**Background**

Security firms and building surveyors patrol long fences and inspect tall facades with cameras that they already own. They need an electric multirotor drone of the 15 kg class that one crew can bring in a van, fly several times a day and maintain themselves. A specialist drone maker will build about 60 a year. It is a premium product: reliability and repair matter more than the lowest price.

**Goals**

- Carry a 3 kg payload, with a take-off mass of 15 kg.
- Hover for at least 20 minutes with full payload.
- Give total thrust of at least 1.5 times the weight at full payload.
- Stay up and hold heading for a landing with any one rotor stopped.
- Pass on no more than a fifth of the rotors' once-per-turn vibration to a 3 kg payload in hover.

**Constraints**

- Payload interface: four M4 threads on a 100 mm square, 12 V at 4 A. Payloads up to 250 mm tall must clear the ground, also in a hard landing.
- Size: within a 2.4 m circle with the rotors turning, and no higher than 650 mm.
- Transport: packs without tools; no piece larger than 850 × 1,050 × 600 mm.
- Nothing refitted in the field may go on in a way that makes the aircraft unflyable.
- Survive a landing at 1 m/s with the rotors stopped and full payload, without damage.
- Work outdoors in rain showers and blown dust.
- One hand control on the aircraft must make all rotors dead, independently of the flight electronics. No single broken wire in that control may stop them in flight.
- The maker has machining, sheet metal, tube work, printing, painting and electronics assembly, and suppliers for moulding, casting, forging, extrusion, rubber and heat treatment. It has no composite lay-up shop.

The designer's answer:

**What has to fly**

15 kg with 3 kg of payload leaves 12 kg for the aircraft. My mass estimate is 13.7 kg, so I size everything for 16.7 kg, or 164 N. Each rotor then lifts 27 N in hover. I ask 50 N of each at full power, 300 N in all.

The other hard case is the landing with the rotors stopped. At 1 m/s the gear must absorb 8.4 J, plus the work of the weight as it sinks.

**Six rotors, and which way they turn**

Inside the 2.4 m circle, with 75 mm between blade tips, four rotors could have 2.8 m² of disc, six 2.7 m² and eight 2.3 m². Four lose because one stopped rotor brings the aircraft down. Eight would cope better with a failure, but each arm with its rotor weighs about 0.95 kg, and mass is already short. I take six, on a 1,500 mm circle, with bought 675 mm carbon propellers.

If the directions strictly alternate, any stopped rotor forces the opposite one to exactly zero thrust, with nothing left for control. I therefore place the clockwise rotors second, fourth and fifth. With rotor 1, 4, 5 or 6 stopped, the other five can balance 167 to 200 N with the heading held. The price is rotors 2 and 3: without one of them, only two opposite rotors balance, at 100 N, and the aircraft must give up its heading to stay up.

**Arms that come off**

The transport box rules out fixed arms. Folding fails too. From a hinge at the coupling, 222 mm out, a motor axis is 528 mm away. Folded up, the arm reaches 390 + 528 = 918 mm high. Folded down, it meets the floor. Folded sideways, the set is over 1,100 mm across.

So each arm plugs in. A 34 mm spigot enters its socket by 45 mm, a key screw sets its angle, and a hand-turned M42 × 1.5 collar draws it home. Contacts for power and signal mate in the same movement, and one half floats 0.6 mm each way to find the other. A coding finger stops an arm of the wrong hand 14.7 mm out, before the collar's thread can catch at 10 mm.

The arm is 36 × 1 mm aluminium tube, which leaves the hub level and then rises at 17°. At full thrust its root carries 50 N × 520 mm = 26 N m, which is 28 MPa. Its tip rises about 2 mm.

**Taking the load across the hub**

One arm puts 29 N m on the hub's face and 31 N m on the socket's inner end. A nylon shell alone would be soft, since aluminium is some forty times stiffer. I put two 2 mm aluminium plates inside, 31 mm apart, and tie them to each socket with a milled bracket. The moment becomes at most 1,000 N of push and pull in the plates, less what the shell takes. The upper plate is also the battery tray, and the lower one carries the flight computer and radios.

**Rotor, motor and pod**

The propeller sits directly on a flat outrunner. Full thrust asks about 1.5 N m at 3,300 rpm; the motor is rated at 1.6 N m and peaks at 2.4 N m. A gear would add mass and wear for no gain. Four propeller screws on one circle would let both hands of propeller fit every rotor, either side up. They therefore stand in two pairs, on circles of 22 and 24 mm, 75° apart on the anticlockwise rotors and 50° on the clockwise ones. On a wrong rotor or upside down, at most two of the four find their threads. Two 6902 bearings in a turned base carry a hollow steel shaft, and a wave washer preloads them.

A moulded pod could carry the motor, but plastic creeps and would let the axis tilt. A milled mount bonded and dowelled to the tube takes the thrust, and the pod is a fairing. The controller sits under the motor on a finned cover, and air flows over it and out through the stator. Two pods are red and mark the nose. Since a red arm also fits a silver arm's place of the same hand, a red film on the hub shell marks it too.

**A landing gear that is a spring**

Stiff struts that give 5 mm would pass on 2 × 8.4 J / 5 mm = 3.4 kN. Two wide hoops of 16 × 2 mm 7075-T6 tube give about 19 mm, and the peak is about 1,220 N, or 306 N a leg. At the clamp pad's edge that is 306 N × 301 mm / 275 mm³ = 335 MPa. Both hoops stand on two skids 720 mm apart.

**Keeping the camera still**

The payload plate lies on four hollow rubber balls of 4.7 N/mm each. With 3 kg it resonates near 12.5 Hz. The rotors turn at about 40 Hz in hover, so roughly a tenth gets through. A screw and a flanged ferrule through each ball hold the payload even if the rubber fails.

**Power, stop and leads**

Two bought 22.2 V, 16 Ah packs in series hold 710 Wh and weigh 3.9 kg. Each arm has its own 30 A fuse. All arm leads run inside the tube, with 50 mm of slack, so the harness can be drawn out at the root.

The stop button has two break contacts in separate loops. When both open, the motor controllers lose their gate supply without passing the flight computer. One broken loop stops nothing and calls for a landing. A single release line to each controller would stop its rotor if it broke, so each has two, with their own contacts. Either keeps the rotor live, the button drops both, and the flight computer arms only with both live.

**Making sixty a year**

Hub shell, lid and puck are needed 60 times each, too few to repay moulds, so they are sintered in nylon and painted. The pods come to 360 pairs and repay a mould; their halves part along the arm, and ribs and keys locate the plates inside. Flat plates are laser cut, which makes windows and slots almost free. Sockets, spigots and collars are turned from thick tube, because they are round and their fits must be true. Brackets and motor mounts are milled. Propellers, bearings, motor cores, connectors and radios are bought.

**Building and servicing it**

Sockets are bonded into the hub, and brackets into the sockets, in one jig. Power board, deck and tray then go in from above. Each arm is finished and painted before its harness is drawn through and its motor screwed in. The motor controllers are varnished, with their plugs masked, before they go onto the pods' covers. The pod's cover comes off with all plugs still in. Batteries are changed under a twist-off lid, which fits one way only and is locked by a coin-slot screw.

**Check against the brief**

- Payload interface: met. Four M4 posts on 100 mm; 12 V at 4 A.
- Take-off mass 15 kg: missed. The estimate is 16.7 kg with 3 kg aboard, and 15 kg allows only 1.3 kg. Carbon shells, tubes and plates would win part of it back, but the maker lays up none. The arm tubes and the battery tray must be bought in carbon, moulded to shape, since stock tube and sheet cannot take their bends; the flat plates can be cut from bought sheet. At the same thickness, tubes, tray and deck then save about 0.5 kg; their lay-up and their joints with the aluminium have to be worked out with the supplier. The eight rotors asked for below add two arms, or 1.9 kg, and bring the estimate to at least 18.6 kg before any carbon, as two more sockets and longer tubes come on top; whether what then stays above 15 kg may stand is a question for the buyer.
- Hover 20 minutes: to be tested. Ideal power is 0.91 kW; at 60 % efficiency that is 1.52 kW, payload and electronics add 0.06 kW, and four fifths of 710 Wh last nearly 22 minutes. Missed with the eight rotors asked for below: their ideal power is 1.03 kW, which leaves about 19 minutes. Packs of the same size and weight must then hold about 800 Wh.
- Thrust 1.5 times weight: 300 / 164 = 1.8 by calculation, and 320 / 182 = 1.8 with eight rotors at 40 N each; to be tested.
- One rotor stopped: missed for rotors 2 and 3, which cost the heading. Missed with full payload for rotors 5 and 6 too: 167 N is only 2 % above the weight, which leaves too little for control. Holding the heading in every case takes eight rotors of alternating hand, with propellers of at most 610 mm to stay inside the 2.4 m circle, and motors that reach 3,650 rpm. At 3,300 rpm each would lift only 33 N, by the fourth power of the diameter, and with one stopped the rest balance 189 N against at least 182 N of weight; at 3,650 rpm it is 40 N and 226 N.
- Vibration: about a tenth with 3 kg, against a fifth, but only up and down; to be tested. Unbalance shakes sideways, so the balls' sideways stiffness, the rocking of a hanging payload and the arms' own resonance must be worked out first. A 1 kg camera would get nearly half.
- Size: met, 2,175 mm across the blade tips against 2,400, and 573 mm high against 650. Eight rotors would take up the whole 2.4 m.
- Payload height: met. The face is 302 mm up; less 20 mm for the hoops and at most 18 mm for the balls, 264 mm remain in a hard landing, against 250 mm.
- Transport: met in size, within 850 × 1,050 × 600 mm. The body with its gear is 740 × 926 × 519 mm, an arm with its propeller set crosswise about 680 × 630 × 210 mm, and the collars turn by hand. Packing without tools is missed: the batteries can stay in, but only their plugs switch the aircraft off, and those are under the lid, whose screw needs a coin. It must get a head that fingers can turn.
- Refitting: met for arms, lid, propellers and batteries, which are alike and have keyed plugs. Missed for antennas: the three share one thread, so all should stay in place. Each needs a connector that fits no other; three kinds that are sold with antennas for these bands, and places on the belly for the larger ones, have to be worked out. A red arm in a silver arm's place of the same hand flies, and the red film on the hub shell still shows the nose.
- Landing at 1 m/s: to be tested; 335 MPa, or about 355 MPa at 18.6 kg, is below the yield of 7075-T6, about 500 MPa, in a level landing on all four legs. One that starts on a single leg is still to be calculated.
- Rain and dust: to be tested. The lid and the arm couplings are sealed, but the pods are open to the cooling air and rely on drains and on the varnish on their boards.
- Stop control: met for the wiring, with the delay to be tested. The button has two loops and each motor controller two release lines, so no single broken wire among them stops a rotor. The reach stays open: the button is under the belly, where a hand gets to it only beneath the turning blades, so it needs a place clear of them.
- Cost: not costed.

**Open points**

The model that follows has none of these changes yet.

- Release waits for eight rotors with their higher speed, the 800 Wh packs, the antenna connectors, the lid's new screw and the stop button's new place.
- It also waits for the carbon pieces, the buyer's answer on mass and every sum and test named above.

design.py (build123d, millimetres) builds the pieces and their assembly, and ends with product, the parts list, where each made piece names the folder of its shop programs. Its other words: bodies: what moves as one, the first standing still; joins: how the copies of a body hold; joints: a tree, each at 0 in the pose drawn; cables: drawn only; order: each copy with the way it comes from, and how far; show: about six seconds of the product at work; carries: the load of its use; yearly: how many are made in a year; spec: the ratings, loads, sizes and flows of such a product; drives: what moves each axis; tools: tool points with their payload; balances: it walks, flies, swims or balances. Part 1 of 4:

FILE: design.py
"""Six-rotor inspection drone, 15 kg class, with plug-in arms."""
import math
from bisect import bisect

from build123d import *


# ---------------------------------------------------------------- layout
ARMS = 6
MOTOR_R = 750
ARM_Z, SEAT_Z = 390, 560  # arm roots and propeller seats above the floor
BLADE_ANGLES = (120, 149, 43, 88, 98, 31)
CLOCKWISE = (1, 3, 4)
NOSE = (4, 5)
GLUE = 0.4  # play on the diameter of a bonded sleeve
CLEAR = {3: 3.4, 4: 4.5}  # clearance holes
INSERT_L = {3: 5, 4: 8}  # heat-set inserts
DOWEL_D, DOWEL_L, PIN_HOLE = 3, 6, 3.1  # ISO 2338; the hole also takes an M3 set screw that stands in it as a dowel

# ---------------------------------------------------------------- hub, heights from the arm plane
HUB_WALL, SHOULDER_T = 2.5, 4
HUB_SIDE = [(123, -54), (134, -49), (142, -36), (149, -10), (151, 8), (150, 25), (146, 38), (138, 46)]
BELLY_Z, SHOULDER_Z = HUB_SIDE[0][1], HUB_SIDE[-1][1]
FLOOR_Z = BELLY_Z + HUB_WALL
STUB_D, STUB_R, STUB_BLEND = 46, 168, 12
NOSE_MARK_R, NOSE_MARK_T, NOSE_MARK_ZS, NOSE_MARK_ARC = 150.3, 0.3, (2, 18), 24  # red film, halfway between the nose arms
NECK_RI, NECK_RO, NECK_Z = 126, 129, 58
WEB_T, STOP_T, BOSS_D = 5, 3, 9
RING_RI, RING_RO, RING_T, RING_SCREW_R = 125, 134, 2, 122
LUG_W, LUG_PLAY, LID_TWIST, LUG_RAMP = 16, 0.6, 15, (12, 1.4)  # bayonet
LOCK_ANGLE, LOCK_LUG_W = 90, 26  # at the tail; one wide lug lets the lid, and with it the compass, go on one way only
LOCK_Z, LOCK_SEAT, LOCK_HEAD = 54, 136.5, (7, 3)
LOCK_L, LOCK_THREAD_L, LOCK_WAIST, KEEPER_L = 11.5, 3.5, 2.2, 3  # a short insert in the lid keeps the screw captive
GASKET_RI, GASKET_RO, GASKET_T, GASKET_SQUEEZE = 131.3, 138, 4, 1.1
GLIDE_T = 0.25  # slippery tape under the lid's rim
LID_R, LID_WALL, LID_EDGE, LID_RIM_Z, LID_TOP = 138, 2, 20, 76, 79.5
LID_Z = SHOULDER_Z + GASKET_T - GASKET_SQUEEZE + GLIDE_T
LUG_Z = SHOULDER_Z + GASKET_T + 0.5  # clear of the gasket
LID_CLIP_Y, LID_CLIP_Z, LID_EYE_AT, LID_EYE = -50, 84, (-12, -62, 85), (3, 9, 4)  # for the satellite lead and the tether
SPINE_W, SPINE_TOP, SPINE_R, SPINE_ARC, SPINE_DRAFT, SPINE_EDGE = 74, 99, 280, 23.5, 18, 2.5
PUCK_D, PUCK_Z, PUCK_H, PUCK_CROWN, PUCK_EDGE, PUCK_WALL = 68, 101.5, 22, 5, 4, 1.6
PUCK_SCREW_R, PUCK_SEAT_T, PUCK_FOOT_R, PUCK_FOOT_T = 27.5, 3.5, 29.5, 2
PUCK_SEAL_D, PUCK_CORD, PUCK_GROOVE_W, PUCK_GROOVE_H = 61, 2, 2.6, 1.6
GNSS_D, GNSS_H, GNSS_HOLE = 44, 13, 20

# ---------------------------------------------------------------- equipment in the hub
PDB_D, PDB_T, PDB_Z, PDB_SCREW_R, BOARD_HOLE = 150, 2, -47, 66, 3.2
PDB_SCREW_ANGLES = (30, 150, 210, 330)
PDB_PLUG_R, PDB_PIN_R, PDB_SIGNAL_R, PDB_SIGNAL_Y = 66, 59, 68, -16
PDB_PAD_Y, PDB_PAD_PITCH, PDB_WIRE_HOLE = 66, 11, 4.2
PDB_LINKS, PDB_VIDEO, PDB_STOPS, PDB_PAYLOAD_Y = [(-10, 51), (10, 51)], (-44, -22), [(-48, -32), (-40, -32)], 19
DECK_T, TRAY_T, DECK_Z, TRAY_Z = 2, 2, -31, 0
DECK_SCREW_X, TRAY_SCREW_X, LEG_Y, LEG_T = 101, 114, 17, 8  # along and across each arm
FORK_X, FORK_W, FORK_GAP = 108, 12, 24  # the leads rise through the gap
BRACKET_L, BRACKET_BORE, BRACKET_FLANGE_T, BRACKET_THROAT = 20, 30, 8, 25
BRACKET_TAP, BRACKET_EDGE, BRACKET_ROOT = 9, 0.5, 1.5
SHELF_XS, SHELF_T, HEEL_Z = (96, 109.5), 8, -20
TONGUE_X, TONGUE_Z, TONGUE_T = 116, -32, 4  # stands between a bracket's legs and clocks it
DECK_R, DECK_W, DECK_CORNER = 84, 160, 7
DECK_WINDOWS = [((0, 53), (46, 26)), ((-44, -27), (28, 28)), ((0, 0), (24, 56)), ((0, -53), (46, 26))]  # the first two give finger room over the power board's sockets
TRAY_R, TRAY_W, TRAY_NOTCH_X = 123, 238, 103
TRAY_WINDOWS = [(0, 36), (66, 20)]  # x and width
TAB_Y, TAB_W, TAB_H, TAB_RELIEF, BEND_R = 45, 30, 34, 3, 2
PACK, PACK_SCATTER = (190, 76, 65), (5, 2)  # 6S 16 Ah lithium polymer, as sold within so much in length and in width
PACK_PLAY, PACK_EDGE, PACK_LEAD_X, PACK_LEAD_ZS, PACK_DATA_Z = 0.5, 4, -62, (54, 47), 38
BATTERY_PAD, REST_PAD, REST_PAD_X = (30, 150, 1.5), (10, 56, 1.5), 86  # the packs' ends bear near the brackets
END_PAD = (26, 28, 10)  # soft foam, which the shortest pack just touches and the longest squeezes by half
STRAP_X, STRAP_W, STRAP_T, STRAP_SLOT = 38, 20, 1.2, (26, 5)
AS150, AS150_PITCH, AS150_SCREWS, AS150_Y = (32, 15), 17, 42, 95  # Amass AS150U socket in a panel mount
AS150_BELOW, AS150_ABOVE, AS150_FLANGE, AS150_PLUG_H = 8, 9, 4, 14
XT30 = (15.6, 5.6, 22)  # Amass XT30(2+2), mated
XT30_PINS = [(-0.3, 1.8), (-5.3, 1.8), (3.8, 0.9), (5.8, 0.9)]  # across, hole: plus, minus and the two signals
XT60, XT60_PITCH, XT60_HOLE, XT60PW_HOLE = (16, 8.4, 24), 7.2, 4.5, 2.7  # Amass XT60, mated
MR60, MR60_PITCH, MR60_HOLE = (21, 8.4, 24), 6.6, 4  # Amass MR60, mated
GH2, GH4, GH5, GH6, GH10 = (5.8, 4.3, 7.3), (8.3, 4.3, 7.3), (9.55, 4.3, 7.3), (10.8, 4.3, 7.3), (15.8, 4.3, 7.3)  # JST GH, mated
COMPUTER, COMPUTER_PAD = (50, 76, 15), (12, 12, 5)
RADIO_SCREWS = 24
TELEMETRY, TELEMETRY_AT = (28, 46, 16), (56, 24)
RECEIVER, RECEIVER_AT = (24, 38, 16), (56, -26)
VIDEO, VIDEO_AT = (32, 52, 16), (-58, 18)
SMA_D, SMA_PITCH, SMA_L, SMA_TAIL, SMA_AF, SMA_ENGAGED = 6.35, 0.706, 8.5, 12, 8, 5  # SMA bulkhead socket, 1/4-36
ANTENNA_D, ANTENNA_LS, ANTENNA_SPOTS = 9, (60, 28, 22), [(112, 30), (112, -30), (-112, 30)]  # telemetry, control and video, under the belly
BUTTON_AT, BUTTON_D, BUTTON_L, BUTTON_LUGS, PANEL_NUT_T = (-112, -30), 7, 19, 4, 2
GNSS_WAY, TETHER_AT, LEAD_SLOT, LEAD_LIP = (-19, -110), (12, -111), (14, 7), 1.2
LEAD_SLEEVE, LEAD_SLEEVE_T, LEAD_SLEEVE_XS, LEAD_RISE_XS, SIGNAL_BESIDE = (12, 5), 0.6, (82, 140), (101, 119), -9  # round each arm's power leads
LEAD_CLIP_X, LEAD_CLIP, LEAD_CLIP_BARB = 88, (5, 23, 14.5), 0.5
DAMPER_X, DAMPER_Y, DAMPER_BOSS_H = 68, 56, 8
DAMPER_D, DAMPER_H, DAMPER_WALL, DAMPER_LIP, DAMPER_HOLE, DAMPER_BORE = 24, 18, 1.5, (19, 1.5), 15, 11  # 4.7 N/mm each: 12.5 Hz with 3 kg, 21 Hz with 1 kg
FERRULE_D, FERRULE_L, FERRULE_FLANGE = 6, 24, (19, 1)  # the flange is wider than the plate's hole, so the payload stays even without the rubber
PAYLOAD_T, PAYLOAD_RIM, PAYLOAD_WINDOW, PAYLOAD_WAISTS = 2, 12, (124, 86), ((14, 70), (76, 22))
PAYLOAD_SCREWS, POST_D, POST_L = 100, 7.1, 30  # the posts' ends are the payload's face, below every screw head and the hoop clamps
PAYLOAD_Z = BELLY_Z - FERRULE_L + DAMPER_H
PAYLOAD_FACE = PAYLOAD_Z + PAYLOAD_T - POST_L
GROMMET_AT, GROMMET_HOLE, GROMMET_D, GROMMET_WELL, PAYLOAD_WIRE = (110, -70), 8, 11, 9, 3.4
P_CLIP_X, P_CLIP_Z, P_CLIP_REACH, P_CLIP_W, P_CLIP_T = 88, -41, 7, 8, 0.8
P_CLIP_AT = (P_CLIP_X, GROMMET_AT[1] + P_CLIP_REACH)
MEMBRANE_AT, MEMBRANE_HOLE, MEMBRANE_D, MEMBRANE_T = (-76, 42), 8, 19, 0.3
HUB_DRAINS, HUB_DRAIN_D = [(0, 0), (0, 117), (0, -117)], 3  # one for each part of the floor that the hoop channels divide
LEAD_PLUG, LEAD_PLUG_Z = (9, 6, 17), -130

# ---------------------------------------------------------------- arm coupling, along the arm
SLEEVE_L = 40  # overlap of each bonded sleeve
TAIL_R = STUB_R - SLEEVE_L
SOCKET_TAIL_D, SOCKET_STUB_L, SOCKET_L = 38, 40, 54
SOCKET_BORE, SOCKET_SEAT, SOCKET_WEB, SOCKET_WEB_D = 34, -10, 2, 28  # 34 H8
THREAD_D, THREAD_P, RELIEF_D, RELIEF_W = 42, 1.5, 39.8, 3  # M42 x 1.5
COLLAR_SEAL_D = 39.5  # the O-ring in the relief also keeps the collar from shaking loose
NOTCH_W, NOTCH_L = 6, 6
KEY_X, KEY_SEAT, KEY_SPOT_D, KEYWAY_W, KEYWAY_L = 27, 21.4, 10, 4.1, 22
KEY_WASHER = (4.3, 9, 0.8)  # nylon, seals the key screw
SOCKET_SET_X, SOCKET_SET_TOP, SOCKET_SET_L = 3, 21.8, 8
SPIGOT_SET_X, SPIGOT_SET_TOP, SPIGOT_SET_L = -27, 16.7, 5
SPIGOT_D, SPIGOT_L, SPIGOT_BORE, SPIGOT_TAIL_BORE, SPIGOT_STEP_X = 33.95, 45, 27, 30, 19  # 34 f7
FLANGE_D, FLANGE_T, SPIGOT_NECK_D, SPIGOT_NECK_L = 40, 3, 35, 5
SEAL_D, SEAL_W, SEAL_X, CORD = 31.5, 2.1, -7, 1.5
COLLAR_D, COLLAR_L, COLLAR_EDGE, COLLAR_MOUTH, COLLAR_BORE, COLLAR_GAP = 53, 21, 3, 42.2, 35.3, 0.5
CARRIER_PLAY, CARRIER_LIP, CARRIER_FLANGE, CARRIER_TAIL = 0.4, 1.5, 1.2, 9
CARRIER_FLOAT = 0.6  # each way, so that the contact socket finds its plug
FINGER, FINGER_Z, FINGER_PLAY, FINGER_TIP = (16, 8, 3.2), 9.4, 0.8, 1  # stops an arm of the other hand 14.7 out; the collar's thread catches at 10
CONTACT, CONTACT_NOSE, CONTACT_PITCH = (15, 20, 12), (7, 17, 9), 10
CONTACT_PLAY, CONTACT_LEAD_IN = 0.2, 0.8
CONTACT_GAP = 0.6  # the flange seats before the contacts do
CLOCK_X, CLOCK_TOP, CLOCK_L = 7, 17.7, 4  # the set screw that clocks the tube, from its end

# ---------------------------------------------------------------- arm and pod, heights from the propeller seat
TUBE_D, TUBE_WALL = 36, 1  # wall
TUBE_ROOT, TUBE_BEND_R, ARM_RISE, TUBE_TIP = 58, 700, 17, 238
TUBE_R = STUB_R + SOCKET_L + FLANGE_T + SPIGOT_NECK_L
POD_WALL, POD_LAP, POD_LAP_PLAY, POD_DISH = 2, 1.5, 0.15, 5
POD_SIDE = [(47.2, -15.5), (50.6, -36), (53.5, -65), (54.5, -95), (54, -160)]
POD_FLOOR_Z, POD_FLOOR_R, POD_SLANT, POD_EDGE = -104, 49, 14, 6
POD_NECK, POD_NECK_L = [(0, 19.2), (45, 19.6), (85, 21.2), (135, 26)], 138  # along the arm, radius; the tube runs inside for this length, so the neck starts as a low step
POD_BLEND = 26
POD_KEY_W, POD_KEY_R, POD_KEY_PLAY = 3, 46.5, 0.3  # clocks bulkhead and cover ring
RIB_R, RIB_T, RIB_ARC, RIB_DRAFT, RIB_PLAY = 45.5, 1.3, 110, 2, 0.15
BULKHEAD_T, BULKHEAD_R, BULKHEAD_RIM_R, BULKHEAD_HUB_D, BULKHEAD_SPOKE_W = 3, 48.5, 44, 48, 7
POD_DRAIN_D, POD_SUMP, NECK_DRAIN_X = 4, (-58, 0, 2), 68  # the lowest places of floor and neck
MOUNT_D, MOUNT_L, MOUNT_BORE, MOUNT_HOLE, MOUNT_WALL, MOUNT_NOSE_H, MOUNT_CORNER = 40, 25, 34.5, 30.2, 2, 4, 6.5
MOUNT_SEAT_XS, MOUNT_WALL_X, MOUNT_WEB_L, MOUNT_KNEE, MOUNT_EDGE = (-31, 21), -29, 2, (-26, -76), 0.5
NECK_SEAL_D, NECK_SEAL_L, NECK_SEAL_RIB, NECK_SEAL_TAB = 34.5, 8, 1.5, (7, 10, 2)  # the tube squeezes its two ribs by a sixth
POD_DOWEL_X = NECK_SEAL_L + DOWEL_D / 2  # from the tube's tip; the dowel sets the rotor's axis upright and stops the seal
MOTOR_CLIP_R, MOTOR_CLIP_ANGLE, MOTOR_CLIP_BORE, MOTOR_CLIP_REACH = 31, -55, 7.4, 8.5  # on a spoke of the bulkhead
COVER_D, COVER_T, COVER_SCREW_R, COVER_PLAY = 91, 1.5, 41, 0.3
COVER_RING_D, COVER_RING_BORE, COVER_RING_T, COVER_LUG_W = 96, 86, 3, 7
FIN_XS, FIN_T, FIN_H, FIN_R = (12, 19.5, 27), 2, 3, 36
VENTS, VENT_W = [(-14, 36), (-21, 32)], 4  # x and length
RIM_VENT_R, RIM_VENT_W, RIM_VENT_ARC = 39, 5, 90  # between the cover's screws
LENS_D, LENS_FLANGE_D, LENS_FLANGE_T, LENS_CROWN = 15, 18, 1, 3
ESC_D, ESC_T, ESC_LIFT, ESC_SCREW_R, ESC_BOSS_D = 72, 1.6, 3.5, 31.5, 7
ESC_SCREW_ANGLES = (60, 180, 300)
ESC_PAD, ESC_PAD_X, ESC_PAD_SQUEEZE = (9, 40, 1), 14.5, 0.15
ESC_POWER_AT, ESC_SIGNAL_AT, ESC_PHASE_AT, ESC_SENSOR_AT = (-12, 24), (-25, -13), (28, 0), (23.5, 19)

# ---------------------------------------------------------------- motor
BELL_D, BELL_BOSS_D, BELL_BOSS_H, BELL_RIM_Z, BELL_UNDER_Z, BELL_EDGE = 98, 30, 8, -9, -12.5, 3
BELL_POCKET_Z, BELL_POCKET_RI, BELL_RELIEF_D, BELL_RELIEF = -10.2, 19, 35, 0.5
PUTTY_D, PUTTY_ZS = 83, (-15.7, -14.2)  # groove for the putty with which the rotor is balanced to G6.3
VANES, VANE_T, VANE_CORNER, WINDOW_W, WINDOW_R = 6, 2.5, 3.5, 20, 47
SKIRT_BORE, SKIRT_Z, SKIRT_SEAT_L = 81, -19.5, 3
YOKE_D, YOKE_BORE, YOKE_H, MAGNET_BORE, MAGNET_W, POLES = 87, 84.6, 12.5, 81.6, 5, 42
STATOR_D, STATOR_BORE, STATOR_H, STATOR_Z, SLOTS = 81, 60, 8, -28.5, 36
COIL_RI, COIL_RO, COIL_W, COIL_OVER, SHOE_W = 32, 39, 5, 2.5, 5.8
BEARING_D, BEARING_OD, BEARING_W, BEARING_INNER_D = 15, 28, 7, 19.2  # 6902
BASE_TOP, BASE_Z = -14, -37
BASE_FOOT_D, BASE_COLUMN_D, BASE_SHOULDER_D, BASE_STEP_D, BASE_RIM_T, BASE_WEB_T = 46, 31, 62, 25, 1.5, 2
BASE_PILOT_D, BASE_PILOT_BORE, BASE_PILOT_L = 30, 28.2, 2  # centres the motor in the bulkhead
BASE_SCREW_R, BASE_VENTS, BASE_VENT_R, BASE_VENT_D = 19, 16, 25.7, 5
STATOR_FIT, BELL_FIT, BEARING_FIT = 0.08, 0.04, 0.01  # interference on the diameter; the stator's seat is knurled
SHAFT_D = BEARING_D - 0.01  # g5: it slides through the inner rings, so no press force passes the balls
BELL_BORE = SHAFT_D - BELL_FIT
SHAFT_HEAD_D, SHAFT_HEAD_T, PILOT_FILLET, SHAFT_END, SHAFT_BORE, SHAFT_BORE_L = 17, 2.5, 0.8, -41, 11, 33
CLIP_GROOVE_D, CLIP_T, CLIP_OD = 14.3, 1, 20  # DIN 471, 15 x 1
SHIM = (15.1, 21, 0.5)  # DIN 988; shim and circlip take the thrust
WAVE_WASHER, WAVES, WAVE_FREE_H = (15.2, 21, 0.2), 3, 1.3  # preloads both bearings, the same way as the thrust
WAVE_BITE = 0.2  # the washer is drawn pressed down, with its crests this far into the bell
CLIP_Z = BASE_Z - SHIM[2] - CLIP_T

# ---------------------------------------------------------------- propeller
PILOT_D, PILOT_H, PILOT_PLAY, PROP_HOLE = 10, 6, 0.1, 3.2
PROP_SCREW_RS, PROP_SCREW_TURNS = (11, 12), {1: 75, -1: 50}  # two pairs, and the angle between them by the rotor's hand, so that a propeller fits only its own bells, right side up
PROP_HUB_D, PROP_HUB_H, PROP_DRAFT = 31, 7.5, 2
CLAMP_D, CLAMP_T, CLAMP_HOLE, CLAMP_EDGE = 31, 2.5, 4, 0.8
BLADE_EDGE = 0.9  # blunt edges
CAMBER_R, CAMBER_FROM = 280, 90  # the blade's arch, and the radius from which it is full
BLADE = [  # radius, leading edge ahead, trailing edge behind, their heights, thickness
    (0, 12, 12, 3.75, 3.75, 4.4), (16, 12.5, 12.5, 3.75, 3.75, 4.4), (32, 14, 13, 5.1, 2, 4.4), (50, 16, 18, 6.8, -2, 4.4),
    (70, 17.5, 29, 8.5, -7.2, 4.4), (90, 18.5, 39, 9.4, -10.5, 4.4), (110, 19, 43, 9.7, -10.8, 4.3), (150, 18.5, 40, 9.5, -6.6, 4),
    (200, 17, 34, 9, -1.7, 3.4), (260, 14.5, 26, 8.5, 1.9, 2.6), (300, 11, 20, 8.3, 3.9, 2), (320, 7, 17, 8, 4.8, 1.7),
    (331, 1, 15.3, 7.4, 5.3, 1.4), (337.5, -9, 14.2, 6.3, 5.6, 1.1)]
AEROFOIL = [(0, 0), (0.04, 0.4), (0.14, 0.8), (0.32, 1), (0.55, 0.85), (0.8, 0.43), (1, 0)]  # along the chord, share of the thickness

# ---------------------------------------------------------------- landing gear
SKID_D, SKID_WALL, SKID_L, SKID_X, SKID_Z, SKID_CAP_L = 12, 1, 916, 360, 10, 5  # wall
HOOP_D, HOOP_WALL, HOOP_H, HOOP_BEND_R, HOOP_FOOT, HOOP_Y, HOOP_LEAN = 16, 2, 325, 300, 7.5, 126, 6  # wall
TEE_L, TEE_END_D, TEE_NECK_D, TEE_H = 52, 15, 19, 31
TEE_DOWEL_Z = 3  # places the sleeve on its skid, from inside the hoop's seat
SADDLE_Y = HOOP_Y - HOOP_H * math.sin(math.radians(HOOP_LEAN))
SADDLE_Z = SKID_Z + HOOP_H * math.cos(math.radians(HOOP_LEAN)) - ARM_Z
SADDLE_L, SADDLE_W, SADDLE_SCREWS = 120, 38, (100, 28)
SADDLE_TOP_L, SADDLE_TOP_R, SADDLE_TOP_Z, SADDLE_LEAD_IN = 144, 135, -47, 0.8  # where it runs out into the hub's side
HOOP_CLAMP_T, HOOP_PAD, HOOP_PAD_SQUEEZE = 2.5, (18, 14, 3), 0.7

# ---------------------------------------------------------------- leads
MAIN_WIRE, ARM_WIRE, PHASE_WIRE = 6.2, 3.5, 3  # 8, 14 and 16 AWG silicone wire
SIGNAL_WIRE, PAIR_WIRE, BUTTON_WIRE, COAX, TETHER = 3, 2, 1.3, 2.5, 1.5
LEAD_BEND = 3.2  # radius of every bend, in diameters

# ---------------------------------------------------------------- frames
UP = (Align.CENTER, Align.CENTER, Align.MIN)
DOWN = (Align.CENTER, Align.CENTER, Align.MAX)
FORWARD = (Align.MIN, Align.CENTER, Align.CENTER)
FLIP = Rot(180, 0, 0)
ALONG = Rot(0, 90, 0)  # turns a piece's z along the arm
HUB = Pos(0, 0, ARM_Z)
ARM = [HUB * Rot(0, 0, 360 / ARMS * k) for k in range(ARMS)]
SOCKET, SPIGOT, TUBE = Pos(STUB_R, 0, 0), Pos(STUB_R + SOCKET_L, 0, 0), Pos(TUBE_R, 0, 0)
TUBE_END = Pos(TUBE_ROOT, 0, TUBE_BEND_R) * Rot(0, -ARM_RISE, 0) * Pos(TUBE_TIP, 0, -TUBE_BEND_R)  # in the tube
POD = Pos(MOTOR_R, 0, SEAT_Z - ARM_Z)
TIP = POD.inverse() * TUBE * TUBE_END  # in the pod
NECK = TIP * Pos(-POD_NECK_L, 0, 0)
POD_FLOOR = Pos(0, 0, POD_FLOOR_Z) * Rot(0, -POD_SLANT, 0)
COVER = POD_FLOOR * Pos(0, 0, POD_WALL)
ESC = COVER * Pos(0, 0, ESC_LIFT)
MOTOR = [arm * POD for arm in ARM]
ROTOR = [Pos(motor.position) * Rot(0, 0, angle) for motor, angle in zip(MOTOR, BLADE_ANGLES)]
HOOP = [Rot(0, 0, turn) * Pos(0, HOOP_Y, SKID_Z) * Rot(HOOP_LEAN, 0, 0) for turn in (0, 180)]
LOCK = Rot(0, 0, LOCK_ANGLE) * Pos(0, 0, LOCK_Z)
LID_CLIP = Pos(P_CLIP_REACH, LID_CLIP_Y, LID_CLIP_Z) * Rot(0, 0, 90) * FLIP
MOUNT_Z = BASE_Z - BULKHEAD_T  # the mount's seat, under the bulkhead
MOTOR_CLIP = Rot(0, 0, MOTOR_CLIP_ANGLE) * Pos(MOTOR_CLIP_R, 0, MOUNT_Z) * Rot(0, 0, 180 - MOTOR_CLIP_ANGLE) * FLIP


def at(place, x=0, y=0, z=0):
    return (place * Pos(x, y, z)).position


def polar(radius, angles):
    return [(radius * math.cos(math.radians(a)), radius * math.sin(math.radians(a))) for a in angles]


def spaced(count, start=0):
    return [start + 360 / count * k for k in range(count)]


def corners(x, y):
    return [(x, y), (-x, y), (-x, -y), (x, -y)]


def on_legs(x):
    """A place on each leg of every bracket."""
    return [tuple(at(Rot(0, 0, angle), x, y))[:2] for angle in spaced(ARMS) for y in (LEG_Y, -LEG_Y)]


DECK_SCREWS, TRAY_SCREWS = on_legs(DECK_SCREW_X), on_legs(TRAY_SCREW_X)
DAMPERS = corners(DAMPER_X, DAMPER_Y)
POSTS = corners(PAYLOAD_SCREWS / 2, PAYLOAD_SCREWS / 2)
PDB_SCREWS = polar(PDB_SCREW_R, PDB_SCREW_ANGLES)
RING_SCREWS = polar(RING_SCREW_R, spaced(ARMS))
LUGS = [(angle, LOCK_LUG_W if angle == LOCK_ANGLE else LUG_W) for angle in spaced(ARMS, 30)]
PUCK_SCREWS = polar(PUCK_SCREW_R, spaced(3, 90))
CLAMP_SCREWS = corners(SADDLE_SCREWS[0] / 2, SADDLE_SCREWS[1] / 2)
SADDLE_INSERTS = [(x, side * SADDLE_Y + y) for side in (1, -1) for x, y in CLAMP_SCREWS]
BASE_SCREWS = polar(BASE_SCREW_R, spaced(4, 45))
COVER_SCREWS = polar(COVER_SCREW_R, spaced(3))
ESC_SCREWS = polar(ESC_SCREW_R, ESC_SCREW_ANGLES)
PROP_SCREWS = {hand: polar(PROP_SCREW_RS[0], (45, 225)) + polar(PROP_SCREW_RS[1], (45 + turn, 225 + turn)) for hand, turn in PROP_SCREW_TURNS.items()}
RADIO_HOLES = [(x, y + side * RADIO_SCREWS / 2) for x, y in (TELEMETRY_AT, RECEIVER_AT, VIDEO_AT) for side in (1, -1)]
PDB_PADS = corners(PDB_PAD_PITCH / 2, PDB_PAD_Y)
POWER_Z = PDB_Z + PDB_T + XT60[1] / 2  # of the arms' leads at their outlets
SADDLE_FACE = SADDLE_Z - HOOP_D / 2 - HOOP_PAD[2] + HOOP_PAD_SQUEEZE


def inset(points, wall):
    """A profile of (r, z) points, moved toward the axis by a wall's thickness."""
    out = []
    for k, (r, z) in enumerate(points):
        (r0, z0), (r1, z1) = points[max(k - 1, 0)], points[min(k + 1, len(points) - 1)]
        step = math.copysign(wall / math.hypot(r1 - r0, z1 - z0), points[-1][1] - points[0][1])
        out.append((r - (z1 - z0) * step, z + (r1 - r0) * step))
    return out


def outline(points, plane=Plane.XZ):
    """A closed section of straight lines."""
    with BuildSketch(plane) as sketch:
        with BuildLine():
            Polyline(*points, close=True)
        make_face()
    return sketch.sketch


def flowing(side, plane=Plane.XZ):
    """The section between a smooth side of (r, z) points and the axis."""
    with BuildSketch(plane) as sketch:
        with BuildLine():
            Spline(*side)
            Polyline(side[-1], (0, side[-1][1]), (0, side[0][1]), side[0])
        make_face()
    return sketch.sketch


def insert_holes(places, size=3):
    """Holes for heat-set inserts, down from each place."""
    with BuildPart() as holes:
        with Locations(*places):
            Cylinder((size + 1) / 2, INSERT_L[size] + 2, align=DOWN)
    return holes.part


# ================================================================ hub
def hub_skin():
    with BuildPart() as skin:
        revolve(flowing(HUB_SIDE, Plane.XZ.rotated((0, 0, 30))), Axis.Z)
        with PolarLocations(STUB_R, ARMS):
            Cylinder(STUB_D / 2, SLEEVE_L, rotation=(0, 90, 0), align=DOWN)
        fillet([e for e in skin.edges(Select.NEW) if e.geom_type == GeomType.BSPLINE], STUB_BLEND)
    return skin.part


def hub_saddle():
    """The hub's side flows down into a straight saddle over the hoop."""
    half, inner = SADDLE_TOP_L / 2, SADDLE_Y - SADDLE_W / 2 - 2
    outer = math.sqrt(SADDLE_TOP_R**2 - half**2)
    with BuildPart() as saddle:
        with BuildSketch(Plane.XY.offset(SADDLE_FACE)):
            with Locations((0, SADDLE_Y)):
                RectangleRounded(SADDLE_L, SADDLE_W, 5)
        with BuildSketch(Plane.XY.offset(SADDLE_TOP_Z)) as top:
            with BuildLine():
                Polyline((-half, outer), (-half, inner), (half, inner), (half, outer))
                ThreePointArc((half, outer), (0, SADDLE_TOP_R), (-half, outer))
            make_face()
            fillet(top.vertices(), 14)
        loft()
    return saddle.part


def lead_clip():
    """An arm's sleeved power leads and its signal lead snap into it"""
    with BuildPart() as clip:
        with Locations((LEAD_CLIP_X, 0, FLOOR_Z)):
            Box(*LEAD_CLIP, align=(Align.MIN, Align.CENTER, Align.MIN))
        with BuildSketch(Plane.YZ.offset(LEAD_CLIP_X)):
            for y, width, height in ((0, *LEAD_SLEEVE), (SIGNAL_BESIDE, SIGNAL_WIRE, SIGNAL_WIRE)):
                with Locations((y, POWER_Z)):
                    SlotOverall(width, height) if width > height else Circle(width / 2)
                    Rectangle(width - 2 * LEAD_CLIP_BARB, LEAD_CLIP[2], align=(Align.CENTER, Align.MIN))
        extrude(amount=LEAD_CLIP[0], mode=Mode.SUBTRACT)
    return clip.part


def nose_band(depth, play=0):
    """A band round the hub's side at the nose, outward from the seat of the mark."""
    (low, high), near, arc = NOSE_MARK_ZS, NOSE_MARK_R, NOSE_MARK_ARC + 2 * play
    section = [(near, low - play), (near + depth, low - play), (near + depth, high + play), (near, high + play)]
    with BuildPart() as band:
        revolve(outline(section, Plane(Rot(0, 0, -90 - arc / 2) * Plane.XZ.location)), Axis.Z, arc)
    return band.part


def make_nose_mark():
    return nose_band(NOSE_MARK_T)


def make_hub_shell():
    skin, saddle, clip = hub_skin(), hub_saddle(), lead_clip()
    side = [(HUB_SIDE[0][0], FLOOR_Z), *inset(HUB_SIDE, HUB_WALL)[1:-1], (HUB_SIDE[-1][0] + 0.5, SHOULDER_Z - SHOULDER_T)]
    with BuildPart() as room:
        revolve(flowing(side, Plane.XZ.rotated((0, 0, 30))), Axis.Z)
        with PolarLocations(TAIL_R, ARMS):  # socket bosses with their webs
            Cylinder(STUB_D / 2 - 1, SLEEVE_L, rotation=(0, 90, 0), align=UP, mode=Mode.SUBTRACT)
            Box(SLEEVE_L, WEB_T, 3 * SHOULDER_Z, align=FORWARD, mode=Mode.SUBTRACT)
        with Locations((0, SADDLE_Y, SADDLE_Z), (0, -SADDLE_Y, SADDLE_Z)):  # roofs of the hoop channels
            Cylinder(HOOP_D / 2 + HUB_WALL, 2 * STUB_R, rotation=(0, 90, 0), mode=Mode.SUBTRACT)
    with BuildPart() as tooth:  # wedges in the socket's notch
        root, tip, length = NOTCH_W / 2, (NOTCH_W - GLUE) / 2, NOTCH_L - NOTCH_W / 2
        extrude(outline([(0, -root), (length, -tip), (length, tip), (0, root)], Plane.XY.offset(SOCKET_BORE / 2 + 0.3)), 3, dir=(0, 0, 1))
    with BuildPart() as hub:
        add(skin)
        with PolarLocations(0, 2):
            add(saddle)
        add(room.part, mode=Mode.SUBTRACT)
        # neck, with bosses for the ring and the lock screw, and stops for the lid's lugs
        with Locations((0, 0, SHOULDER_Z)):
            Cylinder(NECK_RO, NECK_Z - SHOULDER_Z, align=UP)
        with Locations((0, 0, SHOULDER_Z - 2 * SHOULDER_T)):
            Cylinder(NECK_RI, NECK_Z, align=UP, mode=Mode.SUBTRACT)
        with BuildSketch(Plane.XY.offset(NECK_Z)):
            with PolarLocations(RING_SCREW_R + 1, ARMS):
                SlotOverall(BOSS_D + 2, BOSS_D)
            with PolarLocations(NECK_RO - 0.2, 1, LOCK_ANGLE):
                RectangleRounded(INSERT_L[3] + 3, BOSS_D, 1, align=(Align.MAX, Align.CENTER))
        extrude(amount=SHOULDER_Z - SHOULDER_T - NECK_Z)
        with Locations(*[Rot(0, 0, angle) * Pos(NECK_RI + 1, -width / 2 - LUG_PLAY - STOP_T / 2, SHOULDER_Z) for angle, width in LUGS]):
            Box(4, STOP_T, NECK_Z - SHOULDER_Z, align=(Align.MIN, Align.CENTER, Align.MIN))
        # bosses on the floor
        for spots, top in ((PDB_SCREWS, PDB_Z), ([P_CLIP_AT], P_CLIP_Z), (DAMPERS, BELLY_Z + DAMPER_BOSS_H)):
            with Locations(*[(x, y, FLOOR_Z) for x, y in spots]):
                Cylinder(BOSS_D / 2, top - FLOOR_Z, align=UP)
        with BuildSketch(Plane.XY.offset(TONGUE_Z)):  # tongues for the brackets
            with PolarLocations(TONGUE_X, ARMS):
                RectangleRounded(TAIL_R + TONGUE_T - TONGUE_X, 2 * LEG_Y - LEG_T - GLUE, 1.5, align=(Align.MIN, Align.CENTER))
        extrude(amount=TONGUE_T)
        with PolarLocations(0, ARMS):
            add(clip)
        with Locations((*GROMMET_AT, BELLY_Z)):
            Cylinder(GROMMET_D / 2 + 2, GROMMET_WELL + 1, align=UP)
            with Locations((0, 0, HUB_WALL)):
                Cylinder(GROMMET_D / 2 + 0.3, GROMMET_WELL, align=UP, mode=Mode.SUBTRACT)
            Cylinder(GROMMET_HOLE / 2, HUB_WALL, align=UP, mode=Mode.SUBTRACT)
        # holes for the stop button, the antennas and the membrane through which the barometer breathes, and drains
        for spots, size in (([BUTTON_AT], BUTTON_D + GLUE), (ANTENNA_SPOTS, SMA_D + GLUE), ([MEMBRANE_AT], MEMBRANE_HOLE), (HUB_DRAINS, HUB_DRAIN_D)):
            with Locations(*[(x, y, FLOOR_Z) for x, y in spots]):
                Cylinder(size / 2, FLOOR_Z - SADDLE_FACE, align=DOWN, mode=Mode.SUBTRACT)
        # channels for the hoops, with play and a lead-in
        channel = (HOOP_D + GLUE) / 2
        with BuildSketch(Plane.YZ):
            with Locations(*[(side * SADDLE_Y, SADDLE_Z - GLUE / 2) for side in (1, -1)]):
                Circle(channel)
                Rectangle(2 * channel, HOOP_D, align=(Align.CENTER, Align.MAX))
            with Locations(*[(side * SADDLE_Y, SADDLE_FACE) for side in (1, -1)]):
                Trapezoid(2 * (channel + SADDLE_LEAD_IN), SADDLE_LEAD_IN, 45, align=(Align.CENTER, Align.MIN))
        extrude(amount=STUB_R, both=True, mode=Mode.SUBTRACT)
        # socket bores, each with a tooth that clocks the socket
        bore = (SOCKET_TAIL_D + GLUE) / 2
        with PolarLocations(STUB_R, ARMS):
            Cylinder(bore, SLEEVE_L + 1, rotation=(0, 90, 0), align=DOWN, mode=Mode.SUBTRACT)
            Cone(bore, bore + 0.6, 0.6, rotation=(0, 90, 0), align=DOWN, mode=Mode.SUBTRACT)
            with Locations((-SLEEVE_L, 0, 0)):
                add(tooth.part)
        add(insert_holes([(x, y, NECK_Z) for x, y in RING_SCREWS] + [(*P_CLIP_AT, P_CLIP_Z)]), mode=Mode.SUBTRACT)
        add(insert_holes([Pos(x, y, SADDLE_FACE) * FLIP for x, y in SADDLE_INSERTS], 4), mode=Mode.SUBTRACT)
        add(insert_holes([LOCK * Pos(NECK_RO, 0, 0) * Rot(0, 90, 0)]), mode=Mode.SUBTRACT)
        with Locations(*[(x, y, PDB_Z) for x, y in PDB_SCREWS]):
            Cylinder(2, INSERT_L[3] + 0.7, align=DOWN, mode=Mode.SUBTRACT)
        add(insert_holes([Pos(x, y, BELLY_Z) * FLIP for x, y in DAMPERS]), mode=Mode.SUBTRACT)
        add(nose_band(3, GLUE / 2), mode=Mode.SUBTRACT)
    return hub.part


def lid_body(wall):
    """The lid with its spine as one solid, or with a wall the room under it."""
    radius, edge, rim = LID_R - wall, LID_EDGE - wall, LID_RIM_Z - wall
    with BuildPart() as body:
        with BuildSketch(Plane.XZ):
            with BuildLine():
                Polyline((0, LID_TOP - wall), (0, LID_Z - wall), (radius, LID_Z - wall), (radius, rim - edge))
                RadiusArc((radius, rim - edge), (radius - edge, rim), -edge)
                TangentArc((0, LID_TOP - wall), (radius - edge, rim), tangent=(1, 0))
            make_face()
        revolve(axis=Axis.Z)
        depth = SPINE_TOP - LID_RIM_Z + 2
        half, lean = SPINE_W / 2 - wall, depth * math.tan(math.radians(SPINE_DRAFT))
        hinge = Pos(0, 0, SPINE_TOP - SPINE_R)
        with BuildSketch(Plane(hinge * Rot(90 - SPINE_ARC, 0, 0))) as spine:
            with BuildLine():
                Polyline((-half - lean, SPINE_R - depth - wall), (half + lean, SPINE_R - depth - wall), (half, SPINE_R - wall), (-half, SPINE_R - wall), close=True)
            make_face()
            fillet(spine.vertices().group_by(Axis.Y)[-1], SPINE_EDGE - wall)
        arch = revolve(axis=Axis(hinge.position, (1, 0, 0)), revolution_arc=2 * SPINE_ARC, mode=Mode.PRIVATE)
        add(arch.split(Plane.XY.offset(LID_RIM_Z - LID_EDGE / 4 - wall)))
    return body.part


def make_lid():
    with BuildPart() as room:
        add(lid_body(LID_WALL))
        with Locations(LID_CLIP):  # boss for the clip of the satellite lead
            Cylinder(BOSS_D / 2, SPINE_TOP - LID_CLIP_Z, align=DOWN, mode=Mode.SUBTRACT)
        with Locations(LID_EYE_AT):  # eye for the tether
            with Locations((0, 0, -LID_EYE[2])):
                Box(*LID_EYE[:2], SPINE_TOP - LID_RIM_Z, align=UP, mode=Mode.SUBTRACT)
            Cylinder(CLEAR[3] / 2, LID_EYE[0], rotation=(0, 90, 0))
    with BuildPart() as lid:
        add(lid_body(0))
        with BuildSketch(Plane.XZ):  # seat of the puck
            with BuildLine():
                foot, top = (PUCK_D / 2 + 4, SPINE_TOP - 5), (PUCK_D / 2, PUCK_Z)
                RadiusArc(foot, top, 12)
                Polyline(top, (0, PUCK_Z), (0, foot[1]), foot)
            make_face()
        revolve(axis=Axis.Z)
        add(room.part, mode=Mode.SUBTRACT)
        with Locations((0, 0, PUCK_Z - PUCK_SEAT_T)):
            Cylinder(PUCK_D / 2 - LID_WALL, 10, align=DOWN, mode=Mode.SUBTRACT)
        with Locations((0, 0, PUCK_Z)):
            Hole(GNSS_HOLE / 2, PUCK_SEAT_T)
            with Locations(*PUCK_SCREWS):
                Hole(CLEAR[3] / 2, PUCK_SEAT_T)
        with BuildSketch(Plane.XY.offset(PUCK_Z)):  # groove for the puck's O-ring
            Circle((PUCK_SEAL_D + PUCK_CORD + PUCK_GROOVE_W) / 2)
            Circle((PUCK_SEAL_D + PUCK_CORD - PUCK_GROOVE_W) / 2, mode=Mode.SUBTRACT)
        extrude(amount=-PUCK_GROOVE_H, mode=Mode.SUBTRACT)
        # bayonet lugs with a ramp
        for angle, width in LUGS:
            face, half = Plane(Rot(0, 0, angle) * Plane.YZ.offset(NECK_RO + LUG_PLAY).location), width / 2
            section = [(-half, LUG_Z), (half, LUG_Z), (half, NECK_Z), (LUG_RAMP[0] - half, NECK_Z), (-half, NECK_Z - LUG_RAMP[1])]
            extrude(outline(section, face), LID_R - NECK_RO - LID_WALL / 2 - LUG_PLAY, dir=face.z_dir)
        with Locations(LOCK * Pos(LOCK_SEAT, 0, 0) * Rot(0, 90, 0)):
            Cylinder(CLEAR[3] / 2, LOCK_L, align=DOWN, mode=Mode.SUBTRACT)
            Cylinder(2, KEEPER_L, align=DOWN, mode=Mode.SUBTRACT)
            Cylinder((LOCK_HEAD[0] + GLUE) / 2, LOCK_HEAD[1], align=UP, mode=Mode.SUBTRACT)
        add(insert_holes([LID_CLIP]), mode=Mode.SUBTRACT)
    return lid.part


def make_puck():
    radius = PUCK_D / 2
    with BuildPart() as puck:
        for wall, mode in ((0, Mode.ADD), (PUCK_WALL, Mode.SUBTRACT)):
            with BuildSketch(Plane.XZ) as section:
                with BuildLine():
                    Polyline((0, PUCK_H + PUCK_CROWN - wall), (0, 0), (radius - wall, 0), (radius - wall, PUCK_H - wall))
                    TangentArc((0, PUCK_H + PUCK_CROWN - wall), (radius - wall, PUCK_H - wall), tangent=(1, 0))
                make_face()
                low, high = section.vertices().group_by(Axis.X)[-1].sort_by(Axis.Y)
                fillet(high, PUCK_EDGE - wall)
                if not wall:
                    chamfer(section.vertices().group_by(Axis.Y)[0].sort_by(Axis.X)[-1], 0.8)
            revolve(axis=Axis.Z, mode=mode)
        with BuildSketch():  # foot that presses the O-ring
            Circle(radius - PUCK_WALL / 2 - 0.2)
            Circle(PUCK_FOOT_R, mode=Mode.SUBTRACT)
        extrude(amount=PUCK_FOOT_T)
        with BuildSketch():  # screw bosses
            with PolarLocations(PUCK_SCREW_R + 0.75, len(PUCK_SCREWS), 90):
                SlotOverall(BOSS_D + 0.5, BOSS_D - 1)
        extrude(amount=9)
        add(insert_holes([Pos(x, y) * FLIP for x, y in PUCK_SCREWS]), mode=Mode.SUBTRACT)
    return puck.part


# ================================================================ arm
def make_arm_tube():
    with BuildPart() as tube:
        with BuildLine() as path:
            root = Line((0, 0, 0), (TUBE_ROOT, 0, 0))
            bend = TangentArc(root @ 1, (TUBE_END * Pos(-TUBE_TIP, 0, 0)).position, tangent=(1, 0, 0))
            Line(bend @ 1, TUBE_END.position)
        with BuildSketch(Plane.YZ):
            Circle(TUBE_D / 2)
            Circle(TUBE_D / 2 - TUBE_WALL, mode=Mode.SUBTRACT)
        sweep(path=path.line)
        with Locations(Pos(CLOCK_X, 0, 0), TUBE_END * Pos(-POD_DOWEL_X, 0, 0)):  # both drilled in one jig
            Cylinder(PIN_HOLE / 2, TUBE_D, align=DOWN, mode=Mode.SUBTRACT)
    return tube.part


TUBE_SEAT_R = (TUBE_D + GLUE) / 2


def pod_body(wall):
    """The cup and its neck as one solid, or with a wall the room inside."""
    along = Plane(NECK * Rot(0, 0, -90))
    neck = [(r - wall, x) for x, r in POD_NECK]
    reach, rise = POD_SIDE[3][0] + POD_BLEND, math.tan(math.radians(POD_DISH))
    with BuildPart() as body:
        revolve(flowing([(r - wall, z + wall * (k == 0)) for k, (r, z) in enumerate(POD_SIDE)]), Axis.Z)
        revolve(flowing(neck, along), Axis(along.origin, along.y_dir))
        fillet(body.edges(Select.NEW), POD_BLEND + wall)
        dish = [(0, wall - POD_FLOOR_R * rise), (reach, wall + (reach - POD_FLOOR_R) * rise), (reach, -reach), (0, -reach)]
        revolve(outline(dish, Plane(POD_FLOOR * Plane.XZ.location)), Axis(POD_FLOOR.position, Plane(POD_FLOOR).z_dir), mode=Mode.SUBTRACT)
        fillet(body.edges(Select.NEW), POD_EDGE - wall)
    return body.part


def pod_rib(frame, z, way):
    """A drafted rib along the side of the cup, above or below a plate's face"""
    depth = POD_SIDE[3][0] - RIB_R
    lean, near = depth / 3 * math.tan(math.radians(RIB_DRAFT)), RIB_PLAY
    section = [(RIB_R, near + lean), (RIB_R + depth, near - 2 * lean), (RIB_R + depth, near + RIB_T + 4 * lean), (RIB_R, near + RIB_T + lean)]
    with BuildPart() as rib:
        for turn in (90, -90):
            start = Plane(frame * Rot(0, 0, turn - RIB_ARC / 2) * Plane.XZ.location)
            revolve(outline([(r, z + way * h) for r, h in section], start), Axis(frame.position, Plane(frame).z_dir), RIB_ARC)
    return rib.part


def pod_half(side):
    """A fairing that carries only the cover and the speed controller."""
    size, tongue = 4 * POD_NECK[-1][0], side > 0
    with BuildPart() as room:
        add(pod_body(POD_WALL))
        add([pod_rib(Pos(), BASE_Z, 1), pod_rib(Pos(), MOUNT_Z, -1), pod_rib(COVER, COVER_RING_T, 1)], mode=Mode.SUBTRACT)
        if tongue:  # keys for bulkhead and cover ring
            for seat, height in ((Pos(0, 0, MOUNT_Z), BULKHEAD_T), (COVER, COVER_RING_T)):
                with BuildSketch(Plane(seat * Pos(0, 0, -RIB_T / 2))):
                    with Locations((0, POD_KEY_R)):
                        Trapezoid(POD_KEY_W, POD_SIDE[3][0] - POD_KEY_R, 91, align=(Align.CENTER, Align.MIN))
                extrude(amount=height + RIB_T, mode=Mode.SUBTRACT)
    with BuildPart() as lap:  # it begins where the neck leaves the tube
        add(pod_body(POD_WALL / 2 + side * POD_LAP_PLAY / 2))
        with Locations(NECK * Pos(NECK_DRAIN_X + side * POD_LAP_PLAY, 0, 0)):
            Box(size, POD_LAP + POD_LAP_PLAY * (not tongue), size, align=(Align.MIN, Align.MAX, Align.CENTER), mode=Mode.INTERSECT)
    with BuildPart() as kept:
        Box(size, size, size, align=(Align.CENTER, Align.MIN if tongue else Align.MAX, Align.CENTER))
        add(lap.part, mode=Mode.ADD if tongue else Mode.SUBTRACT)
    with BuildPart() as pod:
        add(pod_body(0))
        add(room.part, mode=Mode.SUBTRACT)
        with Locations(NECK * Rot(-90 * side, 0, 0) * ALONG):  # seat on the tube
            Cylinder(TUBE_SEAT_R, POD_NECK_L, align=UP, mode=Mode.SUBTRACT)
        with Locations(COVER):  # opening for the cover
            Cylinder(COVER_D / 2 + COVER_PLAY, 2 * POD_EDGE, align=DOWN, mode=Mode.SUBTRACT)
        add(kept.part, mode=Mode.INTERSECT)
        for place in (POD_FLOOR * Pos(*POD_SUMP), NECK * Pos(NECK_DRAIN_X, 0, -TUBE_SEAT_R)):  # drains, as notches in the parting
            with BuildSketch(Plane(place)):
                with Locations((0, -side * POD_DRAIN_D / 2)):
                    SlotOverall(2 * POD_DRAIN_D, POD_DRAIN_D, rotation=90)
            extrude(amount=2 * POD_WALL, both=True, mode=Mode.SUBTRACT)
    return pod.part


def make_pod_left():
    return pod_half(1)


def make_pod_right():
    return pod_half(-1)

def mount_side():
    """The motor mount seen across the arm, drawn in x and z, with a millimetre to spare round the sleeve."""
    (rear, front), radius = MOUNT_SEAT_XS, MOUNT_D / 2 + 1
    low, high, nape = at(TIP, -MOUNT_L, 0, -radius), at(TIP, -MOUNT_L, 0, radius), at(TIP, -MOUNT_WEB_L, 0, radius)
    chin = (MOUNT_KNEE[0], low.Z + (MOUNT_KNEE[0] - low.X) * math.tan(math.radians(ARM_RISE)))
    with BuildSketch() as side:
        Polygon((low.X, low.Z), chin, MOUNT_KNEE, (front, MOUNT_Z - MOUNT_NOSE_H), (front, MOUNT_Z), (rear, MOUNT_Z), (nape.X, nape.Z), (high.X, high.Z), align=None)
        fillet([side.vertices().sort_by_distance(corner)[0] for corner in (MOUNT_KNEE, (nape.X, nape.Z))], MOUNT_CORNER)
    return side.sketch


def mount_channel():
    """The room between the mount's cheeks, seen from above."""
    with BuildSketch() as channel:
        with Locations((MOUNT_WALL_X, 0)):
            RectangleRounded(2 * MOUNT_D, MOUNT_D - 2 * MOUNT_WALL, MOUNT_CORNER, align=(Align.MIN, Align.CENTER))
    return channel.sketch


def make_motor_mount():
    """Carries the motor on the tube's tip: a bonded sleeve, two cheeks and the seat"""
    side, channel, radius, rear = mount_side(), mount_channel(), MOUNT_D / 2, Plane(TIP * Pos(-MOUNT_L, 0, 0) * ALONG)
    with BuildPart() as mount:
        with BuildSketch(rear.offset(MOUNT_L - MOUNT_WEB_L)):
            Circle(radius)
            Rectangle(MOUNT_D, MOUNT_D, align=(Align.MAX, Align.CENTER))
        extrude(amount=2 * MOUNT_D)
        with Locations(rear):
            Cylinder(radius, MOUNT_L - MOUNT_WEB_L, align=UP)
        extrude(Plane.XZ * side, MOUNT_D, both=True, mode=Mode.INTERSECT)
        extrude(Plane.XY.offset(MOUNT_Z - MOUNT_WALL) * channel, -2 * MOUNT_D, mode=Mode.SUBTRACT)
        with Locations(rear):
            Cylinder(TUBE_SEAT_R, MOUNT_L, align=UP, mode=Mode.SUBTRACT)
            Cone(TUBE_SEAT_R + MOUNT_EDGE, TUBE_SEAT_R, MOUNT_EDGE, align=UP, mode=Mode.SUBTRACT)
            Cylinder(MOUNT_BORE / 2, 2 * MOUNT_L, align=UP, mode=Mode.SUBTRACT)
        with Locations(TIP * Pos(-POD_DOWEL_X, 0, 0)):
            Cylinder(PIN_HOLE / 2, MOUNT_D, align=DOWN, mode=Mode.SUBTRACT)
        with Locations((0, 0, MOUNT_Z)):
            Hole(MOUNT_HOLE / 2, MOUNT_WALL)
            with Locations(*BASE_SCREWS):
                Hole(CLEAR[4] / 2, MOUNT_WALL)
    return mount.part


# ================================================================ rotor
def blade_rows(step=15):
    """The blade's rows at close steps, on smooth curves through the listed ones."""
    radii = [row[0] for row in BLADE]
    rates = [[(v - u) / (b[0] - a[0]) for u, v in zip(a, b)] for a, b in zip(BLADE, BLADE[1:])]
    slopes = [[1] + [0] * 5, *([2 * p * q / (p + q) if p * q > 0 else 0 for p, q in zip(a, b)] for a, b in zip(rates, rates[1:])), rates[-1]]
    rows = []
    for r in [*range(0, radii[-3], step), radii[-3] + 4, radii[-2], (radii[-2] + radii[-1]) / 2 + 0.5, radii[-1]]:
        k = min(bisect(radii, r) - 1, len(radii) - 2)
        h = radii[k + 1] - radii[k]
        t = (r - radii[k]) / h
        rows.append([(1 + 2 * t) * (1 - t) ** 2 * a + t * (1 - t) ** 2 * h * p + t * t * (3 - 2 * t) * b + t * t * (t - 1) * h * q for a, b, p, q in zip(BLADE[k], BLADE[k + 1], slopes[k], slopes[k + 1])])
    return rows


def blade_height(row, y):
    """The arched line through both edges at one radius, y ahead of the blade's axis."""
    r, ahead, behind, lead_z, trail_z, _ = row
    arch = math.sin(math.pi / 2 * min(r / CAMBER_FROM, 1)) ** 2 * (ahead - y) * (behind + y) / (2 * CAMBER_R)
    return lead_z + (ahead - y) / (ahead + behind) * (trail_z - lead_z) + arch


def blade_section(row, hand):
    """The aerofoil at one radius; it is even about its chord at the root, and hollow underneath further out."""
    r, ahead, behind, _, _, thick = row
    under, places = max(0.5 - r / 250, 0.12), [(ahead - s * (ahead + behind), f) for s, f in AEROFOIL]
    sides = [[(r, hand * y, blade_height(row, y) + way * (BLADE_EDGE / 2 + f * share * (thick - BLADE_EDGE))) for y, f in places] for way, share in ((1, 1 - under), (-1, under))]
    curves = [Edge.make_spline(side, parameters=[math.sqrt(s) for s, _ in AEROFOIL]) for side in sides]
    return Face(Wire([curves[0], Edge.make_line(sides[0][-1], sides[1][-1]), curves[1], Edge.make_line(sides[1][0], sides[0][0])]))


def propeller(hand):
    """Two blades on a hub; hand 1 turns anticlockwise from above. Bought in carbon-epoxy, balanced."""
    lean = PROP_HUB_H / 2 * math.tan(math.radians(PROP_DRAFT))
    hub_r, middle = PROP_HUB_D / 2, PROP_HUB_H / 2
    with BuildPart() as prop:
        revolve(outline([(0, 0), (hub_r - lean, 0), (hub_r, middle), (hub_r - lean, PROP_HUB_H), (0, PROP_HUB_H)], Plane.YZ), Axis.Z)
        blade = loft([blade_section(row, hand) for row in blade_rows()], mode=Mode.PRIVATE).split(Plane.YZ.offset(PILOT_D / 2))
        with PolarLocations(0, 2):
            add(blade)
        with Locations((0, 0, PROP_HUB_H)):
            Hole((PILOT_D + PILOT_PLAY) / 2, PROP_HUB_H)
            with Locations(*PROP_SCREWS[hand]):
                Hole(PROP_HOLE / 2, PROP_HUB_H)
    return prop.part


def make_propeller_ccw():
    return propeller(1)


def make_propeller_cw():
    return propeller(-1)


def bell_pocket():
    """One of the pockets between the vanes, with its window through the skirt."""
    with BuildSketch() as pocket:
        Circle(SKIRT_BORE / 2 - 0.5)
        Circle(BELL_POCKET_RI, mode=Mode.SUBTRACT)
        with BuildSketch(mode=Mode.INTERSECT):
            Polygon((0, 0), *polar(BELL_D, (-180 / VANES, 180 / VANES)), align=None)
            offset(amount=-VANE_T / 2, kind=Kind.INTERSECTION)
        fillet(pocket.vertices(), VANE_CORNER)
        with Locations((WINDOW_R, 0)):
            RectangleRounded(WINDOW_W, WINDOW_W, VANE_CORNER, align=(Align.MAX, Align.CENTER))
    return pocket.sketch


def motor_bell(hand):
    rim, boss, seat = BELL_D / 2, BELL_BOSS_D / 2, YOKE_BORE / 2 - 0.02
    yoke_top, relief = SKIRT_Z + SKIRT_SEAT_L, BELL_RELIEF_D / 2
    with BuildPart() as bell:
        with BuildSketch(Plane.XZ) as section:
            with BuildLine():
                Polyline((BELL_BORE / 2, -SHAFT_HEAD_T - 0.3), (BELL_BORE / 2 + 0.3, -SHAFT_HEAD_T), (SHAFT_HEAD_D / 2 + 0.1, -SHAFT_HEAD_T), (SHAFT_HEAD_D / 2 + 0.1, 0), (boss - 0.3, 0), (boss, -0.3),
                         (boss, -BELL_BOSS_H), (rim, BELL_RIM_Z), (rim, BELL_UNDER_Z), (YOKE_D / 2, BELL_UNDER_Z), (YOKE_D / 2, yoke_top), (seat, yoke_top), (seat, SKIRT_Z + 0.3), (seat - 0.3, SKIRT_Z),
                         (SKIRT_BORE / 2, SKIRT_Z), (SKIRT_BORE / 2, BASE_TOP), (relief, BASE_TOP), (relief, BASE_TOP + BELL_RELIEF), (BELL_BORE / 2, BASE_TOP + BELL_RELIEF), close=True)
            make_face()
            fillet(section.vertices().group_by(Axis.X)[-1].sort_by(Axis.Y)[-1], BELL_EDGE)
        revolve(axis=Axis.Z)
        with BuildSketch(Plane.XY.offset(BELL_POCKET_Z)):  # vanes
            with PolarLocations(0, VANES):
                add(bell_pocket())
        extrude(amount=SKIRT_Z, mode=Mode.SUBTRACT)
        with Locations((0, 0, PUTTY_ZS[0])):
            Cylinder(PUTTY_D / 2, PUTTY_ZS[1] - PUTTY_ZS[0], align=UP, mode=Mode.SUBTRACT)
        with Locations(*PROP_SCREWS[hand]):
            Hole(1.5)
    return bell.part


def make_motor_bell_ccw():
    return motor_bell(1)


def make_motor_bell_cw():
    return motor_bell(-1)


def make_clamp_plate():
    with BuildPart() as plate:
        Cylinder(CLAMP_D / 2, CLAMP_T, align=UP)
        chamfer(plate.edges().group_by(Axis.Z)[-1], CLAMP_EDGE)
        Hole(CLAMP_HOLE / 2)
        with Locations(*set(PROP_SCREWS[1] + PROP_SCREWS[-1])):  # one plate serves both hands
            Hole(PROP_HOLE / 2)
    return plate.part


# ================================================================ arm coupling
def socket_profile():
    """Outside of the socket from its tail to its nose, as (x, radius)."""
    tail, stub, relief, thread = SOCKET_TAIL_D / 2, STUB_D / 2, RELIEF_D / 2, THREAD_D / 2
    return [(-SLEEVE_L, tail - 0.6), (0.6 - SLEEVE_L, tail), (0, tail), (0, stub), (SOCKET_STUB_L - 0.3, stub), (SOCKET_STUB_L, stub - 0.3), (SOCKET_STUB_L, relief),
            (SOCKET_STUB_L + RELIEF_W, relief), (SOCKET_STUB_L + RELIEF_W, thread), (SOCKET_L - 1, thread), (SOCKET_L, thread - 1)]


def make_hub_socket():
    """The stub is a turned socket, bonded into the hub"""
    bore, web = SOCKET_BORE / 2, SOCKET_WEB_D / 2
    inside = [(SOCKET_L, bore + 0.6), (SOCKET_L - 1.6, bore), (SOCKET_SEAT, bore), (SOCKET_SEAT, web), (SOCKET_SEAT - SOCKET_WEB, web), (SOCKET_SEAT - SOCKET_WEB, bore), (-SLEEVE_L, bore)]
    with BuildPart() as socket:
        revolve(outline(socket_profile() + inside, Plane.XY), Axis.X)
        with Locations((KEY_X, 0, KEY_SEAT)):
            Cylinder(KEY_SPOT_D / 2, 3, align=UP, mode=Mode.SUBTRACT)
            Cylinder(2, KEY_SEAT, align=DOWN, mode=Mode.SUBTRACT)
        with Locations((SOCKET_SET_X, 0, 0)):  # reached from below, to change the contacts
            Cylinder(1.5, STUB_D, align=DOWN, mode=Mode.SUBTRACT)
        with BuildSketch():
            with Locations((-SLEEVE_L, 0)):
                SlotOverall(2 * NOTCH_L, NOTCH_W)
        extrude(amount=STUB_D, mode=Mode.SUBTRACT)
    return socket.part


BRACKET_R, BRACKET_X, BRACKET_SPIGOT_D = LEG_Y + LEG_T / 2, TAIL_R - BRACKET_FLANGE_T, SOCKET_BORE - GLUE


def bracket_face():
    """The bracket seen along its arm, drawn in y and z."""
    with BuildSketch() as face:
        Circle(BRACKET_R)
        Rectangle(2 * BRACKET_R, SHELF_T - DECK_Z, align=(Align.CENTER, Align.MAX))
    return face.sketch
